We sell servo drives to builders of packaging and handling machines, and we want our own 1 kW AC servo motor to go with them, built for us under contract. Plan on 20,000 a year. It's a middle-priced product: it has to hold its own on cost, but a failed motor stops a customer's line. Rated speed is 3000 r/min with 5000 at most, and peak torque is 9.55 N m. The drive runs on 230 V and gives 5.2 A continuously and 16.9 A in bursts. Customers index fast, so keep the rotor's inertia under 2.5 kg cm².

It must bolt into existing machines: 100 mm square flange to FF115 (95 mm pilot, four M8 bolts on a 115 mm circle, put in from behind), and a 19 h6 shaft reaching 55 mm from the mounting face, with a 6 x 6 x 42 key and an M5 thread in its end. Belts pull on the middle of that shaft with up to 490 N, and it sees 196 N endways. Keep it within 190 mm behind the mounting face, 110 mm above the axis without plugs, and 6.5 kg. Motors stand side by side at 110 mm pitch. Our cables end in a four-pole size 20 circular plug for power and a ten-pole JN2 plug for position.

The motor has to know its position after a power cut, including whole turns made while it was off, with no battery to change. We want at least 4 million steps a turn over RS-485, from 5 V and no more than 230 mA. Machines get washed, so IP67 everywhere except where the shaft comes out; leave room there for an optional seal. It works in 40 °C air. Vertical axes get another motor, so this one needn't hold a load with the power off.

**Design reasoning**

## What the torque and the belt ask for

1000 W at 3000 r/min is 1000 / 314 = 3.18 N m. The peak of 9.55 N m is three times that.

The bearings' centres lie 15.5 and 120 mm behind the mounting face, 104.5 mm apart. A belt pull of 490 N acts 27.5 mm in front of the face, so the front bearing carries 490 x 147.5 / 104.5 = 692 N and the rear one 202 N.

## Getting 3.18 N m into a 100 mm square

| Choice | Taken | Weighed against it | Why that loses |
|---|---|---|---|
| Rotor | Magnets, 15 kPa of shear in the gap | Induction rotor, about 8 kPa when enclosed | The stack grows from 60 to about 113 mm, and the motor to 221 mm behind the face |
| Proportions | Rotor 46 x 60 | 56 x 40, same torque | Inertia of core and magnets rises by (56/46)², from about 1.8 to 2.7 kg cm² |
| Stator | Twelve separate teeth | One-piece ring | The slot mouths are 1.9 mm; a needle feeding 1.2 mm wire doesn't pass |
| Frame | Extrusion | Die casting | 1° of draft over 108 mm adds 1.9 mm a side to bore away |
| Turn memory | Magnet and self-powered pulse coil | Gear train | Its teeth would run at up to 5000 r/min |

The gap shear is 3.18 / (2π x 0.0236² x 0.060) = 15 kPa.

Each tooth carries 32 turns of 1.12 mm copper, and four coils in series make a phase of 128 turns. With an assumed 0.93 T in the gap, the constant is 3/√2 x 2 x 128 x 0.933 x 0.93 x 0.0236 x 0.060 = 0.67 N m/A. Then 5.2 A gives 3.5 N m, and 16.9 A gives 11.3 N m before saturation.

The average turn is 161 mm long, so a phase has 128 x 0.161 x 0.0172 / 0.985 = 0.36 ohm cold. Rated copper loss is 3 x 5.2² x 0.36 x 1.4 = 41 W when hot.

Twelve teeth and ten poles cog every 6°. The rotor core is therefore two half stacks turned 3° apart.

## Holding the stator in aluminium that grows

The frame is shrunk over the ring with 0.1 mm of interference. Aluminium outgrows steel by 0.00105 mm/K at 92 mm, so the grip is gone at about 115 °C, or at 82 °C with the bore at the top of H7. Torque can't rest on it.

- A 3 mm pin in the frame stands in a notch of the core. It takes 9.55 / 0.046 = 208 N, or 29 MPa in shear, against about 140 at yield.
- Undercut tongues lock the twelve segments into a ring.
- Resin fills the other eleven notches and bonds the ring to the frame.

## Shaft, bearings and magnets

The front bearing is a 6205 that slides against a 100 N wave washer. The rear is a 6203, clamped in its bracket and held on the shaft by a press fit and a circlip. Over 60 K the housing outgrows the shaft by about 0.07 mm between bearings; this way the movement happens at the front and not in the encoder.

The rear bearing takes 196 + 100 = 296 N endways plus 202 N of belt load, an equivalent of about 600 N. With a capacity of 9.56 kN that gives (9560/600)³ million turns, about 22,000 hours at 3000 r/min under full load.

At the 19 mm shaft's step the belt bends it with 490 x 22.5 N mm, or 16 MPa before notch effects. Peak torque adds about 8 MPa at the keyway. Trebled for notches, 48 and 24 MPa stay far below C45's fatigue strength, about 250 and 150.

At 5000 r/min each 7 g magnet pulls outwards with 0.007 x 0.021 x 524² = 40 N. Adhesive and a 0.3 mm glass wrap hold it: ten load the wrap with 400 / (2π x 0.3 x 29.5) = 7 MPa, and glass banding bears hundreds.

## Knowing the position without a battery

A glass disc with 1024 lines, interpolated by 13 bits, gives 8.4 million steps. The disc is centred by its tracks on the turning shaft to 0.003 mm, then bonded. Its hub is drawn on to a 1:10 taper, so it has no play. A ring magnet on the hub flips a Wiegand wire, whose pulse powers the turn counter. The counter and the RS-485 driver aren't in the model yet and need room on the board. A steel cup in the cover keeps stray fields off the wire.

## Materials and processes at 20,000 a year

| Pieces | Material | Process | What it asks of the shape |
|---|---|---|---|
| Frame | 6063-T6 | Extruded, bored, tapped | One outline throughout; screw lobes and bolt reliefs come free |
| Flange, bracket, cover, connector box | A380 | Die cast, machined | Draft, even walls, stock on fits and seal faces |
| Laminations | M400-50A, 0.5 mm | Stamped | Identical sheets |
| Tooth insulators, encoder base | PPS-GF40 | Moulded | Draft along the axis |
| Slot liners; phase separators and label | PET film | Formed; die cut | Constant thickness |
| Shaft | C45 | Turned, milled, ground | Centres in both ends |
| Balance rings, disc hub | 6061-T6 | Turned | Round |
| Retainer; shield | S355; DC01 | Stamped; drawn | Flat; rounded corners |
| Boards | FR4 | Etched | Flat |
| Box gasket; grommet | NBR | Die cut; moulded | Flat; short draw |

Bearings, magnets, receptacles, O-rings, screws and encoder chips are bought.

## Keeping water out and letting bolts in

Flange, bracket and cover each seal on a 1.5 mm O-ring squeezed to 1.2. Flat gaskets seal the connector box and both receptacles. The frame's reliefs have a radius of 8.7 mm about each mounting bolt, and a 13 mm M8 head passes the cover's skirt with 1.5 mm to spare.

Both receptacles stand on top, because side by side the motors leave under 10 mm.

## Leads that can be soldered in the open

Three phase leads rise from a connection board through a grommet into the box; a fourth comes from an earth lug on the frame. Each has at least 100 mm of length above the frame. They are drawn out through the box's 30 mm hole, soldered to the receptacle above it, and coil up inside as it is turned into place. The encoder's wires have a similar loop, so the cover can lie beside the motor while they are plugged in.

## Order of assembly, and service

1. Stack and wind each tooth, join the ring, solder on the connection board.
2. Shrink the frame over it and pot it round a mandrel.
3. Lower the stator over the standing rotor on guide posts, because the magnets pull hard.
4. Press on the rear bearing with its bracket while the front one is still free, so no ball carries the force. Then fit the flange.
5. Fit box and receptacle, then encoder and cover.

The cover comes off with four screws for access to the encoder. The potted stator is replaced whole with its frame.

## Check against the brief

| Target | Verdict |
|---|---|
| 1 kW at 3000 r/min | To be tested: 3.5 N m is a tenth over 3.18, but on an assumed gap field; measure the constant with hot magnets, then a heat run in 40 °C air decides |
| 9.55 N m peak | Pin and shaft hold on paper; the pin's small contact on the sheets' edges, and saturation, to be tested |
| 5000 r/min | To be tested: winding voltage is 0.67/3 x 524 x √3 = 203 V, so little torque is left on 230 V; work out how much at the lowest mains voltage, and ask the buyer if the drive weakens the field |
| Inertia under 2.5 kg cm² | Met: about 2.2, of which the steel core 1.1, magnets and wrap 0.7, shaft ends, rings and bearings 0.4 |
| 490 N and 196 N | Shaft met: 48 MPa with notches, against 250. Rear bearing about 22,000 h, or 13,500 at 5000 r/min; the buyer must name the life needed |
| FF115, shaft, key, plugs | Met: 95 h7 pilot, four 9 mm holes on 115; 19 h6 x 55 with M5; 6 x 6 x 42; size 20 four-pole, JN2 ten-pole |
| 190 behind, 110 above, 110 pitch | Met: 168, 97, and 100.2 wide over the label |
| 6.5 kg | 5.7 kg allowed for; to be weighed |
| 4 million steps, no battery | Met in count: 8.4 million; accuracy and turns without power to be tested |
| 5 V, 230 mA | To be tested |
| IP67 but for the shaft | To be tested |
| Room for a seal | Met: a 38 mm seat, 6 mm deep, round a 24 mm land |
| Middle price | Not costed; quotes needed before release |

Weak spots still open:

- The PET film limits the winding to about 130 °C, although wire and resin are class F; if the heat run passes that, aramid must replace it.
- 0.5 mm sheet means fewer pieces but more iron loss than thinner sheet, still to be worked out at 250 Hz.
- The encoder board's temperature is still to be measured, and its plugs are rated for 105 °C; above that they must change.
- The light sensor and turn counter are special chips with no second source; ask the buyer about holding stock.

design.py (build123d, millimetres) builds the pieces and their assembly, and ends with product, the parts list, where each made piece names the folder of its shop programs. Its other words: bodies: what moves as one, the first standing still; joins: how the copies of a body hold; joints: a tree, each at 0 in the pose drawn; cables: drawn only; order: each copy with the way it comes from, and how far; show: about six seconds of the product at work; stands: false if it is held, hung or bolted down; mounted: what a wall, door or bench holds; yearly: how many are made in a year; spec: the ratings, loads, sizes and flows of such a product; drives: what moves each axis; tools: tool points with their payload; tolerances: datums, sizes and fits that matter, by piece. Part 1 of 2:

FILE: design.py
"""AC servo motor, 1 kW, 3000 r/min, 200 V class, 100 mm flange, keyed shaft, batteryless absolute encoder.

Motor coordinates: z runs back along the axis from the mounting face, y is up, x points to the label's side.
Sizes that end in _AT are distances behind the mounting face, except TONGUE_AT, which is a distance from the axis.
"""

import functools
import math

from build123d import *


# Mounting face
SIDE = 100
CORNER_D = 130
FLANGE_T = 10
PILOT_D, PILOT_H = 94.98, 3  # 95 h7, flange FF115 of IEC 60072
BOLT_CIRCLE, BOLT_HOLE = 115, 9  # for M8 bolts
DISH_DEPTH, DISH_D = 3, 88
HUB_D, HUB_H = 45, 2.5
SEAL_SEAT_D, SEAL_SEAT_AT = 38, 3.5  # takes the optional shaft seal
RIBS, RIB_W = 6, 3.5
MARK_PAD, MARK_PAD_R, MARK_PAD_ANGLE = (8, 11), 35, 135
SINK_D, FRONT_SINK, REAR_SINK = 7.6, 5, 1.5  # an M4 head has more room than its shank; the rear screws' heads stand out beside the bracket's round land
EDGE_BREAK = 0.3  # on the flange's outline and the mouths of its holes

# Frame
FRAME_END_AT = 118
FRAME_L = FRAME_END_AT - FLANGE_T
PORT = (44.5, 27)  # the centre of one of the eight screw lobes
LOBE_R = SIDE / 2 - PORT[0]
EXTRUDED_BORE = 89.5
STATOR_SEAT_D, FRONT_SEAT_D = 92, 91
LEAD_SLOT, LEAD_SLOT_AT = (18, 5), 109.7
GROMMET_L, GROMMET_HEAD, GROMMET_GRIP = 4, 1.2, 0.4
KEY_PIN_AT, KEY_PIN_L, KEY_PIN_IN = 88, 6, 1  # stands into a notch of the stator, under the connector box
DOWEL, DOWEL_D, DOWEL_L = (21.5, -46.8), 3, 8  # clocks both end pieces
LABEL, LABEL_T, LABEL_AT = (52, 42), 0.2, 65

# Rear bracket and encoder cover
BRACKET_T, BRACKET_LAND_D = 10, 96
COVER_AT = 131
BRACKET_L = COVER_AT - FRAME_END_AT
SKIRT_D, SKIRT_H = 99, 9
COVER_D, BODY_L = 73, 168
COVER_L = BODY_L - COVER_AT
COVER_SEAT_D, COVER_WALL = 68, 2.5
COVER_SCREW_R, COVER_SCREW_ANGLE, COVER_EAR = 42, 35, 7
COVER_DOWEL = (0, -COVER_SCREW_R)
SIGNAL_AT, SIGNAL_PAD_Y, SIGNAL_PAD_W = 153, 36.5, 26
SIGNAL_HOLE, SIGNAL_PITCH, SIGNAL_FLANGE, SIGNAL_TOP = 15, 20, 25, 45  # JN2 ten-pole flange receptacle
SIGNAL_GASKET, SIGNAL_FLANGE_T, SIGNAL_TAIL_Y = 0.4, 2.1, 28.5

# Connector box, heights above the frame's top
BOX_AT = 85
BOX_SCREWS, BOX_EAR, BOX_PLATE_T = (44, 57), 5.5, 4
DRUM_D, DRUM_W, DRUM_TOP, BOX_WALL = 64, 53, 15, 2.5
TOWER, TOWER_R, TOWER_TOP, TOWER_HOLE = 40, 3.5, 22, 30
POWER_FLANGE, POWER_PITCH, POWER_BARREL = 38, 29.4, 29  # MIL-DTL-5015 box receptacle, shell size 20
POWER_FLANGE_T, POWER_TOP = 3.2, 47
POWER_PINS, POWER_CUP, SLEEVE_LAP = 8, 11, 2  # a sleeve covers each solder cup and laps its lead
SERRATED = (3.2, 6, 0.4)  # DIN 6798 A washers, which bite through the paint and earth the box and the receptacle's shell
GASKET_T, GASKET_GAP = 1, 0.8
GASKET_D, GASKET_SEAT_D, BOX_FEET_END = 65.4, 66, 31.8  # four feet stand on the frame and set the squeeze
EARTH = (16, 67)  # x and distance behind the mounting face

# Shaft and bearings
SHAFT_D, SHAFT_OUT, SHAFT_STEP = 18.994, 55, 5  # 19 h6
KEY_W, KEY_L, KEY_DEPTH, KEY_START = 6, 42, 3.5, 3  # DIN 6885 A
KEYWAY = (KEY_L + 0.2, KEY_W - 0.03)  # P9
LAND_D = 24
FRONT_BEARING, FRONT_BEARING_AT = (25, 52, 15), 8  # 6205, slides against the wave washer
REAR_BEARING, REAR_BEARING_AT = (17, 40, 12), 114  # 6203, clamped
COLLAR_D, ROTOR_SEAT_D, NECK_D = 30, 26, 22
CLIP_GROOVE_D, CLIP_GROOVE_W = 16.2, 1.1  # DIN 471
STUB_D, STUB_AT, SHAFT_END_AT, STUB_TAPER = 10, 129, 137, 1 / 10  # ground with the journals; the disc hub is drawn on to it without play
WAVE_D, WAVE_T, WAVE_H = (43.5, 51.6), 0.6, 2.4  # 4.8 high when free, 100 N at this height
RETAINER_D, RETAINER_T, RETAINER_SCREW_R = (34, 62), 3, 25.5
BEARING_PROUD = 0.25  # the outer ring stands out of its boss, so that the retainer always bears on it; screws at 0.6 N m
PRESS, SLIDE = 0.01, 0.02  # k5 journals, H7 housings

# Stator and rotor: twelve teeth and ten poles
TEETH, POLES = 12, 10
STACK_AT, STACK_L = 32, 60
SHEET = 0.5
LAYERS = round(STACK_L / SHEET)
ROTOR_D, AIR_GAP = 46, 0.6
SHRINK_FIT = 0.1  # the frame is warmed to 150 C for it, and at these sizes grips up to 115 C; hot or cold, the key pin carries the torque and the tongues hold the ring
BORE_R, YOKE_R = ROTOR_D / 2 + AIR_GAP, (STATOR_SEAT_D + SHRINK_FIT) / 2
TOOTH_W, SHOE_W, SHOE_X, SLOT_X, SLOT_FILLET = 8, 10.4, 23.9, 39.5, 0.6
TONGUE_R, TONGUE_AT, TONGUE_OUT, TONGUE_PLAY = 0.9, 42.8, 0.55, 0.02  # its head is wider than its neck, so the twelve segments lock into a ring
NOTCH_W, NOTCH_DEPTH = DOWEL_D + 0.1, 1.2  # at each joint; the top one runs on the frame's key pin, and the resin fills the others
PEG_X, PEG_HOLE = 42.5, 2
LINER_T, LINER_FLAP, LINER_FOOT, LINER_TRIM = 0.25, 1.5, 6, 0.3  # its edges are trimmed within LINER_TRIM
LINER_LAP = 2.5  # it stands out of the stack at both ends, and laps the insulators
SEPARATOR, SEPARATOR_X = (15.8, 72), 24.2  # between the coils of two phases, from the slot's mouth to the yoke
WIRE, COIL_X = 1.2, 39.2  # 1.12 mm copper with its enamel
COIL_LAYERS = (11, 11, 7, 3)  # turns in each layer: 32 a tooth, 128 a phase, 0.67 N m/A
COIL_FROM = COIL_X - WIRE * COIL_LAYERS[0]
SADDLE_R, GUIDE_H = 1, 9.5
COIL_W, SADDLE_H = TOOTH_W + 2 * LINER_T, LINER_LAP + SADDLE_R  # the wire starts to bend beyond the liner's end
WALL_T, WALL_W, WALL_H = 3.2, 18.6, 6  # the insulator's outer wall, which holds the terminal pins
POST_X, POST_PIN = 41.1, 1.8
TERMINAL, TERMINAL_D, TERMINAL_L, TERMINAL_GRIP = (POST_X, 5.3), 1.2, 10, 0.01  # its knurled foot stands on the floor of its hole; the winder wraps an end of the coil twice round it
BOARD_T = 1.6
RING_BOARD_D, RING_BOARD_AT = (52, 89), STACK_AT + STACK_L + GUIDE_H
TERMINAL_HOLE, LEAD_HOLE, LEAD_D = 1.5, 1.8, 2.2
LEAD_PADS = [(5.8, 28.5), (0, 29), (-5.8, 28.5)]  # U, V, W
POTTING_FRONT, POTTING_REAR = 10, 13.5
POTTING_STEP = (31, 8)  # radius and height, clear of the flange's bearing boss
MAGNET_X, MAGNET_W, MAGNET_T, MAGNET_EDGE = 19.2, 11, 3.5, 1.3
MAGNET_L = STACK_L / 2 - 0.5  # each row stops on its balance ring; a half stack is gauged to 0.25
NIB_R, SKEW, CORE_GRIP = 20.6, 3, 0.04
RING_D, RING_T, RING_GRIP = 44, 4, 0.06

# Encoder
BASE_D, BASE_T, BASE_SCREW_R, BASE_WALL_D = 62, 2, 27.7, (45.6, 49.2)
BASE_GATE_ROOM = 0.8  # between the bracket's recess and a flat on the rim, where the gate's vestige stands up to 0.5 proud
BASE_EDGE, BASE_DOWEL_ANGLE, BASE_DOWEL_HOLE = 0.6, 60, DOWEL_D + 0.04  # two dowels place the base, and two pegs of the base the board: the sensor lies within 0.1 of its tracks
BOARD_AT, BOARD_D, BOARD_SCREW_R = 147, 50, 21.8
BOARD_PEG_R, BOARD_PEG_ANGLE, BOARD_PEG_HOLE = 22.2, -15, 2
DISC_D, DISC_T, DISC_AT, TRACK_R = (15, 37), 1, 143, 15
DISC_SHIFT = 0.05  # room to push the disc's tracks true on the running shaft, to 0.003, before its adhesive is cured
HUB_AT, HUB_BODY_D, HUB_FLANGE_D = STUB_AT + 0.5, 16, 22
COUNTER_MAGNET = (6, 12, 2)
LAMP_D, LAMP_H, LAMP_SLOT, LAMP_HEADER = 5.4, 8.5, 2.8, (11.5, 9.5)
HEADER_Y, HEADER_PITCH, HEADER_W, HEADER_H, PLUG_TOP = -16, 1.25, 4.25, 4.05, 7.3  # JST GH
PULSE_COIL, SENSOR = (15, 6, 5), (6, 6, 2)
SHIELD_D, SHIELD_L, SHIELD_T, SHIELD_R, SHIELD_WINDOW, SHIELD_PEG = 55, 22, 0.6, 3, 12, 6

# Joints between the housings
SPIGOT_L, SPIGOT_PLAY, COVER_PLAY = 6, 0.01, 0.07  # the spigots of flange and bracket centre the bearings in the stator, and are h6 in H7 seats
CORD, CORD_GAP, GROOVE_W, GROOVE_FROM = 1.5, 1.2, 2.15, 1.8  # O-rings, squeezed by a fifth
STOCK, FACE_STOCK = 0.5, 0.8  # on the castings
PITCH = {2.5: 0.45, 3: 0.5, 4: 0.7, 5: 0.8}
FRAME_TAP, BOX_TAP, EARTH_TAP = (4, 13, 15), (3, 6.5, 7.5), (4, 9.5, 11)  # thread, tapped depth, drilled depth
BRACKET_TAP, POWER_TAP, SIGNAL_TAP = (3, 8, 9), (3, 6.5, 7.5), (2.5, 6.3, 7)
TIP_TAP, STUB_TAP = (5, 12, 15), (3, 8, 10)
KEY_ANGLE = -60


def polar(r, degrees):
    return r * math.cos(math.radians(degrees)), r * math.sin(math.radians(degrees))


def around(r, count, start=0):
    return [polar(r, start + 360 * k / count) for k in range(count)]


def pinwheel(x, y):
    return [(x, y), (-y, x), (-x, -y), (y, -x)]


def corners(w, h):
    return pinwheel(w / 2, h / 2) if w == h else [(w / 2, h / 2), (-w / 2, h / 2), (-w / 2, -h / 2), (w / 2, -h / 2)]


BOLTS = around(BOLT_CIRCLE / 2, 4, 45)
FRONT_SCREWS, REAR_SCREWS = pinwheel(*PORT), pinwheel(*PORT[::-1])
COVER_SCREWS = around(COVER_SCREW_R, 4, COVER_SCREW_ANGLE)
RETAINER_SCREWS, BASE_SCREWS, BOARD_SCREWS = around(RETAINER_SCREW_R, 3, 30), around(BASE_SCREW_R, 3, 90), around(BOARD_SCREW_R, 3, 30)
BASE_DOWELS, BOARD_PEGS = around(BASE_SCREW_R, 2, BASE_DOWEL_ANGLE), [polar(BOARD_PEG_R, BOARD_PEG_ANGLE), polar(BOARD_PEG_R, 180 - BOARD_PEG_ANGLE)]
TOOTH_ANGLES = [360 / TEETH * (k + 0.5) for k in range(TEETH)]
SIGNAL_PINS = [(2.4 * (k - (n - 1) / 2), 2.6 * row) for row, n in ((0, 4), (-1, 3), (1, 3)) for k in range(n)]
FOOT = (Align.CENTER, Align.CENTER, Align.MIN)


def outline(points, plane=Plane.XY):
    """A polygon through (u, v) or (u, v, corner radius)."""
    with BuildSketch(plane) as sketch:
        flat = [p[:2] for p in points]
        Polygon(*flat, align=None)
        for u, v, radius in (p for p in points if len(p) == 3):
            fillet(sketch.vertices().sort_by_distance((u, v, 0))[0], radius)
    return sketch.sketch


def half_section(points):
    """The half section (r, z) of a round piece."""
    return outline(points, Plane.XZ)


def drill_point(d):
    return d / 2 * math.tan(math.radians(20))


@functools.cache
def tapped_hole(d, tapped, drilled):
    """A blind thread with its chamfered mouth on z = 0, running to -z."""
    core = d - PITCH[d]
    with BuildPart() as hole:
        revolve(half_section([(0, 0), (d / 2 + 0.2, 0), (d / 2, -0.2), (d / 2, -tapped), (core / 2, -tapped), (core / 2, -drilled), (0, -drilled - drill_point(core))]), Axis.Z)
    return hole.part


DOWEL_REAMED, DOWEL_DRILLED, DOWEL_DRILL = 4.5, 5.2, 2.8
DOWEL_TIGHT, DOWEL_EASY = DOWEL_D - 0.02, DOWEL_D + 0.1


@functools.cache
def dowel_hole(d):
    with BuildPart() as hole:
        revolve(half_section([(0, 0), (d / 2 + 0.3, 0), (d / 2, -0.3), (d / 2, -DOWEL_REAMED), (DOWEL_DRILL / 2, -DOWEL_REAMED), (DOWEL_DRILL / 2, -DOWEL_DRILLED), (0, -DOWEL_DRILLED - drill_point(DOWEL_DRILL))]), Axis.Z)
    return hole.part


def facing_front(z):
    """A face at z that looks toward the shaft end, as a place for what is cut or screwed into it."""
    return Pos(0, 0, z) * Rot(180, 0, 0)


def from_front(z, spots):
    return [Pos(x, y) * facing_front(z) for x, y in spots]


def from_rear(z, spots):
    return [Pos(x, y, z) for x, y in spots]


def from_top(y, spots):
    return [Pos(x, y, z) * Rot(-90, 0, 0) for x, z in spots]


def spigot(seat_d, root, way, play=SPIGOT_PLAY):
    """A spigot's turned outline from its root to its chamfered tip."""
    r, tip = (seat_d - play) / 2, root + way * SPIGOT_L
    return [(r, root), (r, tip - way * 0.6), (r - 0.6, tip)]


def cord_groove(seat_d, root, way):
    floor, near, far = seat_d / 2 - CORD_GAP, root + way * GROOVE_FROM, root + way * (GROOVE_FROM + GROOVE_W)
    return [(floor, near), (seat_d / 2, near), (seat_d / 2, far), (floor, far)]


def coring(seat_d, arcs):
    """Curved slots outside a spigot, which keep a flange's wall even: each (from, to) in degrees, four times round."""
    with BuildSketch() as sketch:
        for start, end in arcs:
            with PolarLocations(0, 4):
                SlotArc(CenterArc((0, 0), seat_d / 2 + 2, start, end - start, mode=Mode.PRIVATE), 2.4)
    return sketch.sketch


def lobed_outline():
    """The frame's outline: four flats, eight screw lobes and a round relief behind each mounting hole."""
    lobe, bolt = Vector(PORT), Vector(BOLTS[0])
    relief = (bolt - lobe).length - LOBE_R
    turn = lobe + (bolt - lobe).normalized() * LOBE_R
    with BuildSketch() as sketch:
        with BuildLine():
            for k in range(4):
                a, b, c, d, e = (Vector(p).rotate(Axis.Z, 90 * k) for p in ((SIDE / 2, -PORT[1]), (SIDE / 2, PORT[1]), turn, (turn.Y, turn.X), (PORT[1], SIDE / 2)))
                Line(a, b)
                RadiusArc(b, c, -LOBE_R)
                RadiusArc(c, d, relief)
                RadiusArc(d, e, -LOBE_R)
        make_face()
    return sketch.sketch


# ---------------------------------------------------------------- housings

CLEAR = SIDE  # a radius outside every housing
WASHER_AT = FRONT_BEARING_AT - WAVE_H
FRONT_BOSS_AT = FRONT_BEARING_AT + FRONT_BEARING[2]
FRONT_BORE_R, PASSAGE_R = (FRONT_BEARING[1] + SLIDE) / 2, LAND_D / 2 + 0.3
FLANGE_FLOOR, INNER_R = DISH_DEPTH + 4, 42
FLANGE_PILOT = [(CLEAR, 0), (PILOT_D / 2, 0), (PILOT_D / 2, 0.5 - PILOT_H), (PILOT_D / 2 - 0.5, -PILOT_H)]
FLANGE_SEAL_SEAT = [(SEAL_SEAT_D / 2 + 0.6, -HUB_H), (SEAL_SEAT_D / 2, 0.6 - HUB_H), (SEAL_SEAT_D / 2, SEAL_SEAT_AT)]
FLANGE_BACK = [(CLEAR, FLANGE_T), *spigot(FRONT_SEAT_D, FLANGE_T, 1)]
FLANGE_BORE = [(FRONT_BORE_R + 0.8, FRONT_BOSS_AT), (FRONT_BORE_R, FRONT_BOSS_AT - 0.8), (FRONT_BORE_R, WASHER_AT), (PASSAGE_R, WASHER_AT), (PASSAGE_R, SEAL_SEAT_AT - 1)]


@functools.cache
def front_flange_casting():
    back, tip, seat, spigot_r = FLANGE_T + STOCK, FLANGE_T + SPIGOT_L, SEAL_SEAT_D / 2 - STOCK, FRONT_SEAT_D / 2 + STOCK
    with BuildPart() as casting:
        with BuildSketch(Plane.XY.offset(back)) as plate:
            Rectangle(SIDE, SIDE)
            Circle(CORNER_D / 2, mode=Mode.INTERSECT)
            fillet(plate.vertices(), 2)
        extrude(amount=-(back + STOCK), taper=1.5)
        Cylinder(PILOT_D / 2, 3 * back, mode=Mode.SUBTRACT)
        revolve(half_section([
            (PASSAGE_R - STOCK, (SEAL_SEAT_AT + WASHER_AT) / 2), (PASSAGE_R - 0.3, SEAL_SEAT_AT - STOCK), (seat - 0.3, SEAL_SEAT_AT - STOCK, 0.8), (seat + 0.1, -HUB_H),  # seal seat
            (HUB_D / 2, -HUB_H, 1), (HUB_D / 2 + 1.5, DISH_DEPTH, 1.5), (DISH_D / 2 - 1.5, DISH_DEPTH, 2), (DISH_D / 2, -PILOT_H, 0.8),  # dish
            (PILOT_D / 2 + 0.4, -PILOT_H), (PILOT_D / 2 + 0.6, -STOCK), (PILOT_D / 2 + 0.6, back), (spigot_r + 0.2, back), (spigot_r - 0.1, tip),
            (INNER_R, tip, 0.8), (INNER_R - 0.6, FLANGE_FLOOR, 1.5), (FRONT_BORE_R + 5, FLANGE_FLOOR, 1.5), (FRONT_BORE_R + 4.2, FRONT_BOSS_AT, 0.8),  # bearing boss
            (FRONT_BORE_R - 0.25, FRONT_BOSS_AT), (FRONT_BORE_R - 0.95, WASHER_AT + STOCK, 0.8), (PASSAGE_R - 0.3, WASHER_AT + STOCK)]), Axis.Z)
        with BuildSketch(Plane.XY.offset(DISH_DEPTH + 0.5)):  # ribs across the dish
            with PolarLocations((HUB_D + DISH_D) / 4, RIBS, 30):
                Rectangle((DISH_D - HUB_D) / 2 + 2, RIB_W)
        extrude(amount=-(DISH_DEPTH + 1), taper=8)
        fillet(casting.edges(Select.NEW), 0.8)
        with BuildSketch(Plane.XY.offset(DISH_DEPTH)):  # flat for the foundry's date stamp
            with PolarLocations(MARK_PAD_R, 1, MARK_PAD_ANGLE):
                RectangleRounded(*MARK_PAD, 1)
        extrude(amount=-0.6, taper=20)
        with BuildSketch(Plane.XY.offset(FLANGE_FLOOR - 0.5)):  # ribs from the bearing boss to the spigot
            with PolarLocations((FRONT_BORE_R + 4 + INNER_R) / 2, RIBS):
                Rectangle(INNER_R - FRONT_BORE_R - 1, RIB_W)
        extrude(amount=8, taper=3)
        for spots, d in ((BOLTS, BOLT_HOLE - 0.8), (FRONT_SCREWS, 4.1)):  # cored, then drilled
            with Locations(from_rear(-STOCK, spots)):
                Cone(d / 2, d / 2 - 0.55, back + STOCK, align=FOOT, mode=Mode.SUBTRACT)
        with Locations(from_front(back, REAR_SCREWS)):  # lightening holes under the frame's free lobes
            Cone(3, 2.5, 8, align=FOOT, mode=Mode.SUBTRACT)
        extrude(Pos(0, 0, back) * coring(FRONT_SEAT_D, ((11, 24), (38, 52), (66, 79))), 6, dir=(0, 0, -1), taper=3, mode=Mode.SUBTRACT)
    return casting.part


def make_front_flange():
    with BuildPart() as flange:
        add(front_flange_casting())
        revolve(half_section([*FLANGE_PILOT, (CLEAR, -PILOT_H)]), Axis.Z, mode=Mode.SUBTRACT)
        revolve(half_section([*FLANGE_BACK, (CLEAR, FLANGE_T + SPIGOT_L)]), Axis.Z, mode=Mode.SUBTRACT)
        revolve(half_section([(0, -HUB_H), *FLANGE_SEAL_SEAT, (0, SEAL_SEAT_AT)]), Axis.Z, mode=Mode.SUBTRACT)
        revolve(half_section([(0, FRONT_BOSS_AT), *FLANGE_BORE, (0, SEAL_SEAT_AT - 1)]), Axis.Z, mode=Mode.SUBTRACT)
        revolve(half_section(cord_groove(FRONT_SEAT_D, FLANGE_T, 1)), Axis.Z, mode=Mode.SUBTRACT)
        for z in (0, FLANGE_T):
            chamfer(flange.faces().filter_by_position(Axis.Z, z - 0.01, z + 0.01).sort_by(SortBy.AREA)[-1].outer_wire().edges(), EDGE_BREAK)
        with Locations(BOLTS):
            Cylinder(BOLT_HOLE / 2, FLANGE_T, align=FOOT, mode=Mode.SUBTRACT)
        with Locations(FRONT_SCREWS):
            Cylinder(4.5 / 2, FLANGE_T, align=FOOT, mode=Mode.SUBTRACT)
            Cylinder(SINK_D / 2, FRONT_SINK, align=FOOT, mode=Mode.SUBTRACT)
        for mouths, d in ((from_rear(0, BOLTS) + from_front(FLANGE_T, BOLTS), BOLT_HOLE), (from_rear(0, FRONT_SCREWS), SINK_D)):
            with Locations(mouths):
                Cone(d / 2 + EDGE_BREAK, d / 2, EDGE_BREAK, align=FOOT, mode=Mode.SUBTRACT)
        with Locations(from_rear(FLANGE_T, [DOWEL])):
            add(dowel_hole(DOWEL_EASY), mode=Mode.SUBTRACT)
    return flange.part


STATOR_STOP = STACK_AT - FLANGE_T
FRAME_BORE = [(STATOR_SEAT_D / 2 + 0.5, FRAME_L), (STATOR_SEAT_D / 2, FRAME_L - 1), (STATOR_SEAT_D / 2, STATOR_STOP), (FRONT_SEAT_D / 2, STATOR_STOP), (FRONT_SEAT_D / 2, 1), (FRONT_SEAT_D / 2 + 0.5, 0)]
STOP_RELIEF_R, STOP_RELIEF_W = STATOR_SEAT_D / 2 + 0.25, 1.1  # lets the first sheet lie flat on its shoulder
BOX_HOLES = [(x, BOX_AT - FLANGE_T + z) for x, z in corners(*BOX_SCREWS)]
EARTH_HOLE = (EARTH[0], EARTH[1] - FLANGE_T)


def make_frame():
    with BuildPart() as frame:
        extrude(lobed_outline(), FRAME_L, dir=(0, 0, 1))
        revolve(half_section([(0, FRAME_L), *FRAME_BORE, (0, 0)]), Axis.Z, mode=Mode.SUBTRACT)
        with Locations((0, 0, STATOR_STOP)):
            Cylinder(STOP_RELIEF_R, STOP_RELIEF_W, align=FOOT, mode=Mode.SUBTRACT)
        with Locations(from_front(0, FRONT_SCREWS) + from_rear(FRAME_L, REAR_SCREWS)):
            add(tapped_hole(*FRAME_TAP), mode=Mode.SUBTRACT)
        with Locations(from_front(0, [DOWEL]) + from_rear(FRAME_L, [DOWEL])):
            add(dowel_hole(DOWEL_TIGHT), mode=Mode.SUBTRACT)
        with Locations(from_top(SIDE / 2, BOX_HOLES)):
            add(tapped_hole(*BOX_TAP), mode=Mode.SUBTRACT)
        with Locations(from_top(SIDE / 2, [EARTH_HOLE])):  # tapped through
            add(tapped_hole(*EARTH_TAP), mode=Mode.SUBTRACT)
        with Locations(from_top(SIDE / 2, [(0, KEY_PIN_AT - FLANGE_T)])):  # reamed through for the key pin
            Cylinder(DOWEL_TIGHT / 2, 2 * KEY_PIN_L, mode=Mode.SUBTRACT)
            Cone(0, DOWEL_TIGHT / 2 + 0.3, DOWEL_TIGHT / 2 + 0.3, align=(Align.CENTER, Align.CENTER, Align.MAX), mode=Mode.SUBTRACT)
        with BuildSketch(from_top(SIDE / 2, [(0, LEAD_SLOT_AT - FLANGE_T)])[0]):
            SlotOverall(*LEAD_SLOT)
        extrude(amount=-8, mode=Mode.SUBTRACT)
    return frame.part


REAR_BORE_R, REAR_HOLE_R = (REAR_BEARING[1] + SLIDE / 2) / 2, RETAINER_D[0] / 2 - 0.5
REAR_SEAT = REAR_BEARING_AT + REAR_BEARING[2] - FRAME_END_AT
REAR_BOSS = REAR_BEARING_AT - FRAME_END_AT + BEARING_PROUD
BRACKET_FLOOR = BRACKET_L - 4
BRACKET_FRONT = [(CLEAR, 0), *spigot(STATOR_SEAT_D, 0, -1)]
BRACKET_BORE = [(REAR_BORE_R + 0.6, REAR_BOSS), (REAR_BORE_R, REAR_BOSS + 0.6), (REAR_BORE_R, REAR_SEAT), (REAR_HOLE_R, REAR_SEAT), (REAR_HOLE_R, BRACKET_L + 1)]
BRACKET_BACK = [(BRACKET_LAND_D / 2 + 1, BRACKET_L), *spigot(COVER_SEAT_D, BRACKET_L, 1, COVER_PLAY)]
BRACKET_RECESS = [(BASE_D / 2 + 0.4, BRACKET_L + SPIGOT_L), (BASE_D / 2, BRACKET_L + SPIGOT_L - 0.4), (BASE_D / 2, BRACKET_L)]


@functools.cache
def rear_bracket_casting():
    land, tip, spigot_r, boss = BRACKET_L + STOCK, BRACKET_L + SPIGOT_L, STATOR_SEAT_D / 2 + STOCK, REAR_BOSS - STOCK
    with BuildPart() as casting:
        extrude(Pos(0, 0, -STOCK) * lobed_outline(), BRACKET_T + STOCK, dir=(0, 0, 1), taper=1.5)
        fillet(casting.edges().group_by(Axis.Z)[-1], 1)
        Cylinder(spigot_r, 3 * land, mode=Mode.SUBTRACT)
        revolve(half_section([
            (REAR_HOLE_R - 0.6, (REAR_SEAT + BRACKET_L) / 2), (REAR_HOLE_R - 0.3, REAR_SEAT - STOCK), (REAR_BORE_R - 0.85, REAR_SEAT - STOCK, 0.8), (REAR_BORE_R - 0.25, boss),  # bearing seat
            (REAR_BORE_R + 4, boss), (REAR_BORE_R + 4.8, BRACKET_FLOOR, 1.5), (INNER_R - 0.3, BRACKET_FLOOR, 1.5), (INNER_R + 0.5, -SPIGOT_L, 0.8),
            (spigot_r - 0.1, -SPIGOT_L), (spigot_r + 0.2, -STOCK), (BRACKET_LAND_D / 2 + 0.45, -STOCK), (BRACKET_LAND_D / 2 - 0.05, land),  # round land
            (COVER_SEAT_D / 2 + 0.7, land), (COVER_SEAT_D / 2 + 0.4, tip), (BASE_D / 2 - 0.3, tip), (BASE_D / 2 - 0.7, land, 0.8), (REAR_HOLE_R - 0.3, land)]), Axis.Z)
        for spots, d, end in ((RETAINER_SCREWS, 8.4, boss), (BASE_SCREWS, 8.4, 2), (COVER_SCREWS, 7, 2), ([COVER_DOWEL, *BASE_DOWELS], 7, 5)):  # bosses
            with Locations(from_front(BRACKET_FLOOR + 0.5, spots)):
                Cone(d / 2, d / 2 - 0.05 * (BRACKET_FLOOR + 0.5 - end), BRACKET_FLOOR + 0.5 - end, align=FOOT)
        with BuildSketch(Plane.XY.offset(BRACKET_FLOOR + 0.5)):  # ribs
            with PolarLocations((REAR_BORE_R + 3 + INNER_R) / 2, RIBS):
                Rectangle(INNER_R - REAR_BORE_R + 1, RIB_W)
        extrude(amount=-9, taper=3)
        with Locations(from_rear(-STOCK, REAR_SCREWS)):  # cored, then drilled
            Cone(1.6, 2.1, BRACKET_T + STOCK, align=FOOT, mode=Mode.SUBTRACT)
        with Locations(from_front(BRACKET_T, REAR_SCREWS)):
            Cone(SINK_D / 2 - 0.2, SINK_D / 2 - 0.4, REAR_SINK - STOCK, align=FOOT, mode=Mode.SUBTRACT)
        with Locations(from_rear(-STOCK, pinwheel(PORT[0] - 1.5, PORT[1] - 1))):  # lightening holes in the free lobes
            Cone(3.4, 2.9, 8, align=FOOT, mode=Mode.SUBTRACT)
        extrude(Pos(0, 0, -STOCK) * coring(STATOR_SEAT_D, ((14, 24), (66, 76))), 6, dir=(0, 0, 1), taper=3, mode=Mode.SUBTRACT)
    return casting.part


def make_rear_bracket():
    tip = BRACKET_L + SPIGOT_L
    with BuildPart() as bracket:
        add(rear_bracket_casting())
        revolve(half_section([*BRACKET_FRONT, (CLEAR, -SPIGOT_L)]), Axis.Z, mode=Mode.SUBTRACT)
        revolve(half_section([(0, -SPIGOT_L), (RETAINER_D[1] / 2, -SPIGOT_L), (RETAINER_D[1] / 2, REAR_BOSS), *BRACKET_BORE, (0, BRACKET_L + 1)]), Axis.Z, mode=Mode.SUBTRACT)
        revolve(half_section([*BRACKET_BACK, (BRACKET_LAND_D / 2 + 1, tip)]), Axis.Z, mode=Mode.SUBTRACT)
        revolve(half_section([(0, tip), *BRACKET_RECESS, (0, BRACKET_L)]), Axis.Z, mode=Mode.SUBTRACT)
        revolve(half_section(cord_groove(STATOR_SEAT_D, 0, -1)), Axis.Z, mode=Mode.SUBTRACT)
        revolve(half_section(cord_groove(COVER_SEAT_D, BRACKET_L, 1)), Axis.Z, mode=Mode.SUBTRACT)
        with Locations(REAR_SCREWS):
            Cylinder(4.5 / 2, BRACKET_T, align=FOOT, mode=Mode.SUBTRACT)
        with Locations(from_front(BRACKET_T, REAR_SCREWS)):
            Cylinder(SINK_D / 2, REAR_SINK, align=FOOT, mode=Mode.SUBTRACT)
        with Locations(from_front(REAR_BOSS, RETAINER_SCREWS) + from_rear(BRACKET_L, BASE_SCREWS + COVER_SCREWS)):
            add(tapped_hole(*BRACKET_TAP), mode=Mode.SUBTRACT)
        with Locations(from_front(0, [DOWEL])):
            add(dowel_hole(DOWEL_EASY), mode=Mode.SUBTRACT)
        with Locations(from_rear(BRACKET_L, [COVER_DOWEL, *BASE_DOWELS])):
            add(dowel_hole(DOWEL_TIGHT), mode=Mode.SUBTRACT)
    return bracket.part


COVER_CEILING, SIGNAL_Z = COVER_L - COVER_WALL, SIGNAL_AT - COVER_AT
COVER_BORE = [(COVER_SEAT_D / 2 + 0.5, 0), (COVER_SEAT_D / 2, 1), (COVER_SEAT_D / 2, SPIGOT_L + 0.5), (COVER_SEAT_D / 2 - 1, SPIGOT_L + 1.5)]
SIGNAL_HOLES = [(x, SIGNAL_Z + z) for x, z in corners(SIGNAL_PITCH, SIGNAL_PITCH)]
PAD_FROM = SKIRT_H + 0.2


@functools.cache
def encoder_cover_casting():
    skirt, cup, seat, web = SKIRT_D / 2, COVER_D / 2, COVER_SEAT_D / 2 - 0.3, SKIRT_H - COVER_WALL
    block_r, block_l = (skirt + cup) / 2 - 0.85, skirt - cup - 0.9
    with BuildPart() as casting:
        with BuildSketch(Plane.XY.offset(SKIRT_H - 0.5)):  # pad for the receptacle
            with Locations((0, SIGNAL_PAD_Y - 2)):
                RectangleRounded(SIGNAL_PAD_W + 1, 6, 1.5)
        extrude(amount=SIGNAL_Z + SIGNAL_PAD_W / 2 - SKIRT_H + 0.5, taper=1.2)
        Cylinder(cup - 2, COVER_L, align=FOOT, mode=Mode.SUBTRACT)
        revolve(half_section([
            (0, COVER_L), (cup - 0.7, COVER_L, 3), (cup, SKIRT_H, 1), (skirt - 0.3, SKIRT_H, 1.5), (skirt, -FACE_STOCK),  # outside
            (skirt - 2.3, -FACE_STOCK), (skirt - 2.8, web, 0.8), (cup + 1, web, 0.8), (cup + 0.5, -FACE_STOCK),  # the skirt is hollow
            (seat, -FACE_STOCK), (seat - 1, COVER_CEILING, 1.5), (SHIELD_PEG / 2, COVER_CEILING), (SHIELD_PEG / 2 - 0.2, COVER_CEILING - 1.5), (0, COVER_CEILING - 1.5)]), Axis.Z)
        with BuildSketch(Plane.XY.offset(web + 0.5)):  # blocks in the skirt for the screws, for the dowel, and three that stop it if the cover is turned wrong
            with PolarLocations(block_r, 4, COVER_SCREW_ANGLE):
                Rectangle(block_l, 11.5)
            with PolarLocations(block_r, 4):
                Rectangle(block_l, 7)
        extrude(amount=-(web + 0.5 + FACE_STOCK), taper=3)
        fillet(casting.edges(Select.NEW), 0.5)
        with BuildSketch(Plane.XY.offset(COVER_CEILING + 0.5)):  # ribs under the pad take its screws
            with Locations([(side * SIGNAL_PITCH / 2, SIGNAL_PAD_Y - 5.6) for side in (1, -1)]):
                RectangleRounded(6.8, 7.2, 2)
        extrude(amount=-(COVER_CEILING + 0.5 - SKIRT_H + 0.5), taper=1.8)
        fillet(casting.edges(Select.NEW), 0.5)
        with BuildSketch(Plane.XY.offset(COVER_EAR)):  # notches for the screw heads
            with PolarLocations(COVER_SCREW_R + 5, 4, COVER_SCREW_ANGLE):
                SlotCenterToCenter(10, 6.4)
        extrude(amount=SKIRT_H - COVER_EAR, taper=-4, mode=Mode.SUBTRACT)
    return casting.part


def make_encoder_cover():
    with BuildPart() as cover:
        add(encoder_cover_casting())
        with Locations(facing_front(0)):
            Cylinder(CLEAR, FACE_STOCK, align=FOOT, mode=Mode.SUBTRACT)
        revolve(half_section([(0, 0), *COVER_BORE, (0, COVER_BORE[-1][1])]), Axis.Z, mode=Mode.SUBTRACT)
        with Locations((0, SIGNAL_PAD_Y, PAD_FROM)):
            Box(2 * SIGNAL_PAD_W, 5, COVER_L, align=(Align.CENTER, Align.MIN, Align.MIN), mode=Mode.SUBTRACT)
        with Locations(from_top(SIGNAL_PAD_Y - 12, [(0, SIGNAL_Z)])):
            Cylinder(SIGNAL_HOLE / 2, 12, align=FOOT, mode=Mode.SUBTRACT)
        with Locations(from_top(SIGNAL_PAD_Y, SIGNAL_HOLES)):
            add(tapped_hole(*SIGNAL_TAP), mode=Mode.SUBTRACT)
        with Locations(COVER_SCREWS):
            Cylinder(3.4 / 2, SKIRT_H, align=FOOT, mode=Mode.SUBTRACT)
        with Locations(from_front(0, [COVER_DOWEL])):
            add(dowel_hole(DOWEL_EASY), mode=Mode.SUBTRACT)
    return cover.part


def drum_outline(inset):
    with BuildSketch() as sketch:
        Circle(DRUM_D / 2 - inset)
        Rectangle(DRUM_W - 2 * inset, 2 * DRUM_D, mode=Mode.INTERSECT)
        fillet(sketch.vertices().filter_by(lambda v: abs(v.Y) > 1), 10 - inset)
    return sketch.sketch


BOX_PLATE = (BOX_SCREWS[0] + 2 * BOX_EAR, BOX_SCREWS[1] + 2 * BOX_EAR)
BOX_BOTTOM = -FACE_STOCK


@functools.cache
def connector_box_casting():
    ceiling, roof = DRUM_TOP - BOX_WALL, TOWER_TOP - BOX_WALL
    with BuildPart() as room:
        extrude(Pos(0, 0, BOX_BOTTOM) * drum_outline(BOX_WALL - 0.2), ceiling - BOX_BOTTOM, dir=(0, 0, 1), taper=3)
        fillet(room.edges().group_by(Axis.Z)[-1], 3)
        with BuildSketch(Plane.XY.offset(ceiling)):
            RectangleRounded(TOWER - 2 * BOX_WALL - 0.5, TOWER - 2 * BOX_WALL - 0.5, 3)
        extrude(amount=roof - ceiling, taper=3.5)
        with Locations(from_rear(ceiling, corners(POWER_PITCH + 0.6, POWER_PITCH + 0.6))):  # bosses for the receptacle's screws
            Cone(3.6, 4, roof - ceiling, align=FOOT, mode=Mode.SUBTRACT)
        with Locations((0, 0, roof)):
            Cone(TOWER_HOLE / 2 + 0.3, TOWER_HOLE / 2, BOX_WALL + STOCK, align=FOOT)
    with BuildPart() as casting:
        with BuildSketch(Plane.XY.offset(BOX_BOTTOM)):
            RectangleRounded(*BOX_PLATE, BOX_EAR)
        extrude(amount=BOX_PLATE_T - BOX_BOTTOM, taper=3)
        extrude(Pos(0, 0, BOX_PLATE_T) * drum_outline(0), DRUM_TOP - BOX_PLATE_T, dir=(0, 0, 1), taper=1.5)
        fillet(casting.edges().group_by(Axis.Z)[-1], 5)
        with BuildSketch(Plane.XY.offset(DRUM_TOP - 1)):
            RectangleRounded(TOWER + 0.4, TOWER + 0.4, TOWER_R + 0.2)
        extrude(amount=TOWER_TOP + STOCK - DRUM_TOP + 1, taper=1.8)
        fillet(casting.edges(Select.NEW), 0.8)
        add(room.part, mode=Mode.SUBTRACT)
    return casting.part


def make_connector_box():
    with BuildPart() as box:
        add(connector_box_casting())
        with Locations(facing_front(0), Pos(0, 0, TOWER_TOP)):
            Cylinder(CLEAR, FACE_STOCK, align=FOOT, mode=Mode.SUBTRACT)
        with BuildSketch():  # seat for the gasket; the ends stay clear of the rear bracket
            Circle(CLEAR)
            Rectangle(CLEAR, 2 * BOX_FEET_END, mode=Mode.SUBTRACT)
            Circle(GASKET_SEAT_D / 2)
        extrude(amount=GASKET_GAP, mode=Mode.SUBTRACT)
        with Locations(corners(*BOX_SCREWS)):
            Cylinder(3.4 / 2, BOX_PLATE_T, align=FOOT, mode=Mode.SUBTRACT)
        with Locations(from_rear(TOWER_TOP, corners(POWER_PITCH, POWER_PITCH))):
            add(tapped_hole(*POWER_TAP), mode=Mode.SUBTRACT)
    return box.part


def make_box_gasket():
    with BuildPart() as gasket:
        with BuildSketch() as ring:
            Circle(GASKET_D / 2)
            Rectangle(*BOX_PLATE, mode=Mode.INTERSECT)
            fillet(ring.vertices().filter_by(lambda v: abs(v.Y) > 1), 3)
            add(drum_outline(BOX_WALL), mode=Mode.SUBTRACT)
        extrude(amount=GASKET_T)
    return gasket.part


def make_lead_grommet():
    # Guards the three phase leads in the frame's slot
    with BuildPart() as grommet:
        with BuildSketch():
            SlotOverall(*(size + GROMMET_GRIP for size in LEAD_SLOT))
        extrude(amount=-GROMMET_L, taper=1)
        chamfer(grommet.edges().group_by(Axis.Z)[0], 0.4)
        with BuildSketch():
            SlotOverall(*(size + 2 for size in LEAD_SLOT))
        extrude(amount=GROMMET_HEAD, taper=5)
        with Locations([(x, 0, -GROMMET_L) for x, _ in LEAD_PADS]):
            Cone(LEAD_D / 2 + 0.1, LEAD_D / 2, GROMMET_L + GROMMET_HEAD, align=FOOT, mode=Mode.SUBTRACT)
    return grommet.part


def make_label():
    with BuildPart() as label:
        with BuildSketch():
            RectangleRounded(*LABEL, 1)
        extrude(amount=LABEL_T)
    return label.part


# ---------------------------------------------------------------- stator

SHOE_ROOT = SHOE_X + (SHOE_W - TOOTH_W) / 2


def tongue_outline(joint, play):
    """The tongue at the joint that lies at that angle, with the blends at its neck; with play, the groove for it."""
    with BuildSketch() as sketch:
        with Locations((TONGUE_AT, TONGUE_OUT)):
            Circle(TONGUE_R + play)
        with Locations((TONGUE_AT, 0)):
            Rectangle(4 * TONGUE_R, TONGUE_R, align=(Align.CENTER, Align.MAX))
        fillet(sketch.vertices().filter_by(lambda v: abs(v.X - TONGUE_AT) < TONGUE_R), 0.25)
    return Rot(0, 0, joint) * sketch.sketch


@functools.cache
def segment_outline():
    """One T-shaped segment with its tooth along x: shoe, tooth, yoke, and at its joints a tongue, a groove and half a notch."""
    half = 180 / TEETH
    side = [(BORE_R - 2, SHOE_W / 2), (SHOE_X, SHOE_W / 2), (SHOE_ROOT, TOOTH_W / 2, SLOT_FILLET), (SLOT_X, TOOTH_W / 2, SLOT_FILLET), (SLOT_X, SLOT_X * math.tan(math.radians(half))), polar(YOKE_R + 5, half)]
    with BuildSketch() as sketch:
        add(outline([*((p[0], -p[1], *p[2:]) for p in side), *side[::-1]]))
        Circle(YOKE_R, mode=Mode.INTERSECT)
        Circle(BORE_R, mode=Mode.SUBTRACT)
        add(tongue_outline(half, 0))
        add(tongue_outline(-half, TONGUE_PLAY), mode=Mode.SUBTRACT)
        with PolarLocations(YOKE_R, TEETH, half):
            RectangleRounded(2 * NOTCH_DEPTH, NOTCH_W, 0.25, mode=Mode.SUBTRACT)
        with Locations((PEG_X, 0)):
            Circle(PEG_HOLE / 2, mode=Mode.SUBTRACT)
    return sketch.sketch


def make_stator_lamination():
    with BuildPart() as lamination:
        extrude(segment_outline(), SHEET, dir=(0, 0, 1))
    return lamination.part


def liner_outline(flap, foot):
    """Along the tooth's flank, with a flap on the shoe and a foot on the yoke."""
    wall, lean, inner = TOOTH_W / 2, LINER_T * math.tan(math.pi / 8), SLOT_FILLET - LINER_T
    tip = Vector(SHOE_ROOT, wall) + Vector(polar(flap, 135))
    lip = tip + Vector(polar(LINER_T, 45))
    return outline([(tip.X, tip.Y), (SHOE_ROOT, wall, SLOT_FILLET), (SLOT_X, wall, SLOT_FILLET), (SLOT_X, wall + foot), (SLOT_X - LINER_T, wall + foot),
                    (SLOT_X - LINER_T, wall + LINER_T, inner), (SHOE_ROOT + lean, wall + LINER_T, inner), (lip.X, lip.Y)])


@functools.cache
def make_slot_liner():
    with BuildPart() as liner:
        extrude(liner_outline(LINER_FLAP, LINER_FOOT), STACK_L / 2 + LINER_LAP, both=True)
    return liner.part


def make_phase_separator():
    with BuildPart() as separator:
        with BuildSketch():
            RectangleRounded(*SEPARATOR, 2)
        extrude(amount=LINER_T)
    return separator.part


TERMINALS = [(TERMINAL[0], side * TERMINAL[1]) for side in (-1, 1)]


@functools.cache
def make_tooth_insulator():
    """It lies within the tooth's outline, so that both liners run on along its flanks and its outer wall."""
    guide_x, wall_x = COIL_FROM - 0.7, SLOT_X + WALL_T / 2
    with BuildPart() as insulator:
        with BuildSketch(Plane.YZ.offset(guide_x)) as saddle:  # the wire runs over this
            Rectangle(TOOTH_W, SADDLE_H, align=(Align.CENTER, Align.MIN))
            fillet(saddle.vertices().group_by(Axis.Y)[-1], SADDLE_R)
        extrude(amount=wall_x - guide_x)
        for x, thick, wide, high in ((guide_x, 1.4, TOOTH_W - 0.2, SADDLE_H + 3), (wall_x, WALL_T, WALL_W, WALL_H), (wall_x, WALL_T - 0.2, 6, GUIDE_H), (PEG_X, 3, 6, 1.5)):  # inner guide, outer wall, outer guide under the connection board, foot
            with BuildSketch():
                with Locations((x, 0)):
                    Rectangle(thick, wide)
            extrude(amount=high, taper=0.6)
        with Locations((POST_X, 0, GUIDE_H)):  # pin that finds the board's hole before the terminals do
            Cone(POST_PIN / 2 + 0.1, POST_PIN / 2 - 0.3, 3.4, align=FOOT)
        with Locations(from_front(WALL_H, TERMINALS)):
            Cylinder((TERMINAL_D - TERMINAL_GRIP) / 2, WALL_H - LINER_LAP, align=FOOT, mode=Mode.SUBTRACT)
        with Locations(Pos(PEG_X, 0) * facing_front(0)):  # peg into the laminations
            Cone(PEG_HOLE / 2 - 0.08, PEG_HOLE / 2 - 0.15, 2, align=FOOT)
    return insulator.part


@functools.cache
def make_terminal_pin():
    with BuildPart() as pin:
        revolve(half_section([(0, 0), (TERMINAL_D / 2 - 0.2, 0), (TERMINAL_D / 2, 0.4), (TERMINAL_D / 2, TERMINAL_L - 0.9), (0.15, TERMINAL_L), (0, TERMINAL_L)]), Axis.Z)
    return pin.part


@functools.cache
def make_coil():
    """Four layers that step out toward the yoke, about the middle of the stack."""
    with BuildPart() as coil:
        for layer, turns in enumerate(COIL_LAYERS, 1):
            with BuildSketch(Plane.YZ.offset(COIL_X)):
                RectangleRounded(COIL_W + 2 * layer * WIRE, STACK_L + 2 * (SADDLE_H + layer * WIRE), SADDLE_R + layer * WIRE)
                RectangleRounded(COIL_W, STACK_L + 2 * SADDLE_H, SADDLE_R, mode=Mode.SUBTRACT)
            extrude(amount=-turns * WIRE)
        chamfer(coil.faces().sort_by(Axis.X)[-1].inner_wires()[0].edges(), 0.3)
        with Locations(from_rear(STACK_L / 2 + WALL_H, TERMINALS)):  # both ends, led over the outer wall and wrapped round their pins
            Cylinder(TERMINAL_D / 2 + WIRE, 2 * WIRE, align=FOOT)
            with Locations(Pos(0, 0, WIRE) * Rot(0, -90, 0)):
                Cylinder(WIRE / 2, TERMINAL[0] - COIL_X + WIRE / 2, align=FOOT)
            Cylinder(TERMINAL_D / 2 + 0.02, 2 * WIRE, align=FOOT, mode=Mode.SUBTRACT)
    return coil.part


def terminal_spots():
    """The two ends of each coil in turn, round the stator."""
    return [tuple(Vector(terminal).rotate(Axis.Z, angle))[:2] for angle in TOOTH_ANGLES for terminal in TERMINALS]


POSTS, POST_HOLE = [polar(POST_X, angle) for angle in TOOTH_ANGLES], POST_PIN + 0.4


@functools.cache
def make_connection_board():
    with BuildPart() as board:
        with BuildSketch():
            Circle(RING_BOARD_D[1] / 2)
            for spots, d in (([(0, 0)], RING_BOARD_D[0]), (POSTS, POST_HOLE), (terminal_spots(), TERMINAL_HOLE), (LEAD_PADS, LEAD_HOLE)):
                with Locations(spots):
                    Circle(d / 2, mode=Mode.SUBTRACT)
        extrude(amount=BOARD_T)
    return board.part


# The places of one tooth's pieces, from the middle of the stack
INSULATOR_PLACES = [Pos(0, 0, STACK_L / 2), facing_front(-STACK_L / 2)]
LINER_PLACES = [Location(), facing_front(0)]
TERMINAL_PLACES = from_rear(STACK_L / 2 + LINER_LAP, TERMINALS)
SEPARATOR_PLACES = [Rot(0, 0, 720 / TEETH * k) * Pos(SEPARATOR_X + SEPARATOR[0] / 2, LINER_T / 2) * Rot(90, 0, 0) for k in range(TEETH // 2)]

def make_encapsulation():
    """Resin that fills the stator round a mandrel in the bore, from the middle of the stack."""
    end = STACK_L / 2
    front, rear, (step_r, step) = -end - POTTING_FRONT, end + POTTING_REAR, POTTING_STEP
    with BuildPart() as liner:
        extrude(liner_outline(LINER_FLAP + LINER_TRIM, LINER_FOOT + LINER_TRIM), end + LINER_LAP + LINER_TRIM / 2, both=True)
    with BuildPart() as tooth:
        extrude(segment_outline(), end, both=True)
        for piece, places in ((liner.part, LINER_PLACES), (make_tooth_insulator(), INSULATOR_PLACES), (make_coil(), [Location()])):
            with Locations(places):
                add(piece)
        with Locations(TERMINAL_PLACES):  # with their solder
            Cylinder(TERMINAL_D / 2 + 0.05, TERMINAL_L, align=FOOT)
    with BuildPart() as resin:
        revolve(half_section([(BORE_R + 0.7, -end - step), (step_r, -end - step), (step_r + 2, front), (FRONT_SEAT_D / 2, front), (FRONT_SEAT_D / 2, -end), (SLOT_X + 2, -end), (SLOT_X + 2, end),
                              (STATOR_SEAT_D / 2, end), (STATOR_SEAT_D / 2, rear), (BORE_R + 0.7, rear)]), Axis.Z)
        with PolarLocations(0, TEETH, TOOTH_ANGLES[0]):
            add(tooth.part, mode=Mode.SUBTRACT)
        with BuildSketch(Plane.XY.offset(-end)):  # ribs in the stator's notches, which bond each segment to the frame along its whole length
            with PolarLocations(YOKE_R, TEETH - 1, 90 + 360 / TEETH, 360 - 360 / TEETH):
                RectangleRounded(2 * NOTCH_DEPTH, NOTCH_W, 0.25)
            Circle(STATOR_SEAT_D / 2 - 0.02, mode=Mode.INTERSECT)
        extrude(amount=STACK_L)
        with Locations(SEPARATOR_PLACES):
            add(make_phase_separator(), mode=Mode.SUBTRACT)
        with BuildSketch(Plane.XY.offset(end + GUIDE_H)):
            Circle(RING_BOARD_D[1] / 2)
            Circle(RING_BOARD_D[0] / 2, mode=Mode.SUBTRACT)
        extrude(amount=BOARD_T, mode=Mode.SUBTRACT)
        with Locations(from_front(rear, LEAD_PADS)):  # the three leads stand out of it
            Cylinder(LEAD_D / 2 + 0.6, POTTING_REAR - GUIDE_H - 1, align=FOOT, mode=Mode.SUBTRACT)
    return resin.part


# ---------------------------------------------------------------- rotor

def stub(z):
    """The point (r, z) of the encoder's taper."""
    return (STUB_D - STUB_TAPER * (z - STUB_AT)) / 2, z


FRONT_JOURNAL_D, REAR_JOURNAL_D = FRONT_BEARING[0] + PRESS, REAR_BEARING[0] + PRESS
RING_AT, NECK_AT, CLIP_AT = STACK_AT - RING_T, STACK_AT + STACK_L + RING_T + 1, REAR_BEARING_AT + REAR_BEARING[2]
KEY_AT = -SHAFT_OUT + KEY_START + KEY_L / 2
SHAFT_FRONT = [(SHAFT_D / 2 - 0.5, -SHAFT_OUT), (SHAFT_D / 2, 0.5 - SHAFT_OUT), (SHAFT_D / 2, -SHAFT_STEP, 1), (LAND_D / 2 - 0.6, -SHAFT_STEP), (LAND_D / 2, 1 - SHAFT_STEP), (LAND_D / 2, FRONT_BEARING_AT - 1.2),
               (FRONT_JOURNAL_D / 2, FRONT_BEARING_AT), (FRONT_JOURNAL_D / 2, FRONT_BOSS_AT), (COLLAR_D / 2 - 0.3, FRONT_BOSS_AT), (COLLAR_D / 2, FRONT_BOSS_AT + 0.3), (COLLAR_D / 2, RING_AT)]
SHAFT_REAR = [(stub(SHAFT_END_AT)[0] - 0.5, SHAFT_END_AT), stub(SHAFT_END_AT - 0.5), stub(STUB_AT), (REAR_JOURNAL_D / 2 - 0.4, STUB_AT), (REAR_JOURNAL_D / 2, STUB_AT - 0.7), (REAR_JOURNAL_D / 2, REAR_BEARING_AT),
              (NECK_D / 2 - 0.3, REAR_BEARING_AT), (NECK_D / 2, REAR_BEARING_AT - 0.3), (NECK_D / 2, NECK_AT + 1, 0.8), (ROTOR_SEAT_D / 2 - 0.4, NECK_AT + 1), (ROTOR_SEAT_D / 2, NECK_AT), (ROTOR_SEAT_D / 2, RING_AT, 0.4), (COLLAR_D / 2, RING_AT)]
RELIEF_W, RELIEF = 2, 0.3
SHAFT_GROOVES = [(FRONT_JOURNAL_D - 2 * RELIEF, FRONT_BOSS_AT - RELIEF_W, RELIEF_W), (REAR_JOURNAL_D - 2 * RELIEF, REAR_BEARING_AT, RELIEF_W), (CLIP_GROOVE_D, CLIP_AT, CLIP_GROOVE_W), (STUB_D - 2 * RELIEF, STUB_AT, CLIP_GROOVE_W)]  # diameter, from, width
TIP_CENTRE_D, STUB_CENTRE_D = 8.1, 5.3  # DIN 332 D


def make_shaft():
    with BuildPart() as shaft:
        revolve(half_section([(0, -SHAFT_OUT), *SHAFT_FRONT[:-1], *SHAFT_REAR[::-1], (0, SHAFT_END_AT)]), Axis.Z)  # a straight knurl runs under the core and the balance rings
        for d, start, width in SHAFT_GROOVES:
            revolve(half_section([(d / 2, start), (d / 2 + 1, start), (d / 2 + 1, start + width), (d / 2, start + width)]), Axis.Z, mode=Mode.SUBTRACT)
        for end, tap, centre in ((facing_front(-SHAFT_OUT), TIP_TAP, TIP_CENTRE_D), (Pos(0, 0, SHAFT_END_AT), STUB_TAP, STUB_CENTRE_D)):
            with Locations(end):
                add(tapped_hole(*tap), mode=Mode.SUBTRACT)
                Cone(0, centre / 2, centre / 2 / math.tan(math.radians(30)), align=(Align.CENTER, Align.CENTER, Align.MAX), mode=Mode.SUBTRACT)
        with BuildSketch(Plane.YZ.offset(SHAFT_D / 2 - KEY_DEPTH)):  # keyway
            with Locations((0, KEY_AT)):
                SlotOverall(*KEYWAY, rotation=90)
        extrude(amount=KEY_W, mode=Mode.SUBTRACT)
    return shaft.part


def rotor_outline():
    """Ten flats for the magnets, with a locating nib between each two."""
    with BuildSketch() as sketch:
        Circle(NIB_R)
        with PolarLocations(MAGNET_X + MAGNET_T / 2, POLES):
            Rectangle(MAGNET_T, MAGNET_W + 0.1, mode=Mode.SUBTRACT)
    return sketch.sketch


def make_rotor_lamination():
    with BuildPart() as lamination:
        extrude(rotor_outline(), SHEET)
        Cylinder((ROTOR_SEAT_D - CORE_GRIP) / 2, SHEET, align=FOOT, mode=Mode.SUBTRACT)
    return lamination.part


def magnet_outline():
    edge = MAGNET_X + MAGNET_EDGE
    with BuildSketch() as sketch:
        with BuildLine():
            Polyline((edge, MAGNET_W / 2), (MAGNET_X, MAGNET_W / 2), (MAGNET_X, -MAGNET_W / 2), (edge, -MAGNET_W / 2))
            ThreePointArc((edge, -MAGNET_W / 2), (MAGNET_X + MAGNET_T, 0), (edge, MAGNET_W / 2))
        make_face()
    return sketch.sketch


def make_magnet():
    with BuildPart() as magnet:
        extrude(magnet_outline(), MAGNET_L, dir=(0, 0, 1))
    return magnet.part


def make_wrap():
    """Glass tape over both rows of magnets; its resin fills the valleys between them."""
    with BuildPart() as wrap:
        for row in range(2):
            with BuildSketch(Plane.XY.offset(row * STACK_L / 2)):
                Circle(ROTOR_D / 2)
                Circle(NIB_R + 0.4, mode=Mode.SUBTRACT)
                with PolarLocations(0, POLES, row * SKEW):
                    add(magnet_outline(), mode=Mode.SUBTRACT)
            extrude(amount=STACK_L / 2)
    return wrap.part


def tube(bore, outside, length, edge):
    """The half section of a ring with four broken edges."""
    a, b = bore / 2, outside / 2
    return [(a, edge), (a + edge, 0), (b - edge, 0), (b, edge), (b, length - edge), (b - edge, length), (a + edge, length), (a, length - edge)]


RING_EDGE = 0.5


def make_balance_ring():
    with BuildPart() as ring:
        revolve(half_section(tube(ROTOR_SEAT_D - RING_GRIP, RING_D, RING_T, RING_EDGE)), Axis.Z)
    return ring.part


def make_bearing_retainer():
    with BuildPart() as retainer:
        with BuildSketch():
            Circle(RETAINER_D[1] / 2)
            Circle(RETAINER_D[0] / 2, mode=Mode.SUBTRACT)
            with Locations(RETAINER_SCREWS):
                Circle(3.4 / 2, mode=Mode.SUBTRACT)
        extrude(amount=RETAINER_T)
    return retainer.part


# ---------------------------------------------------------------- encoder

BASE_H, LAMP_CUP_H, BOARD_PILOT, BOARD_PEG_H = BOARD_AT - COVER_AT, 4, 1.85, 3
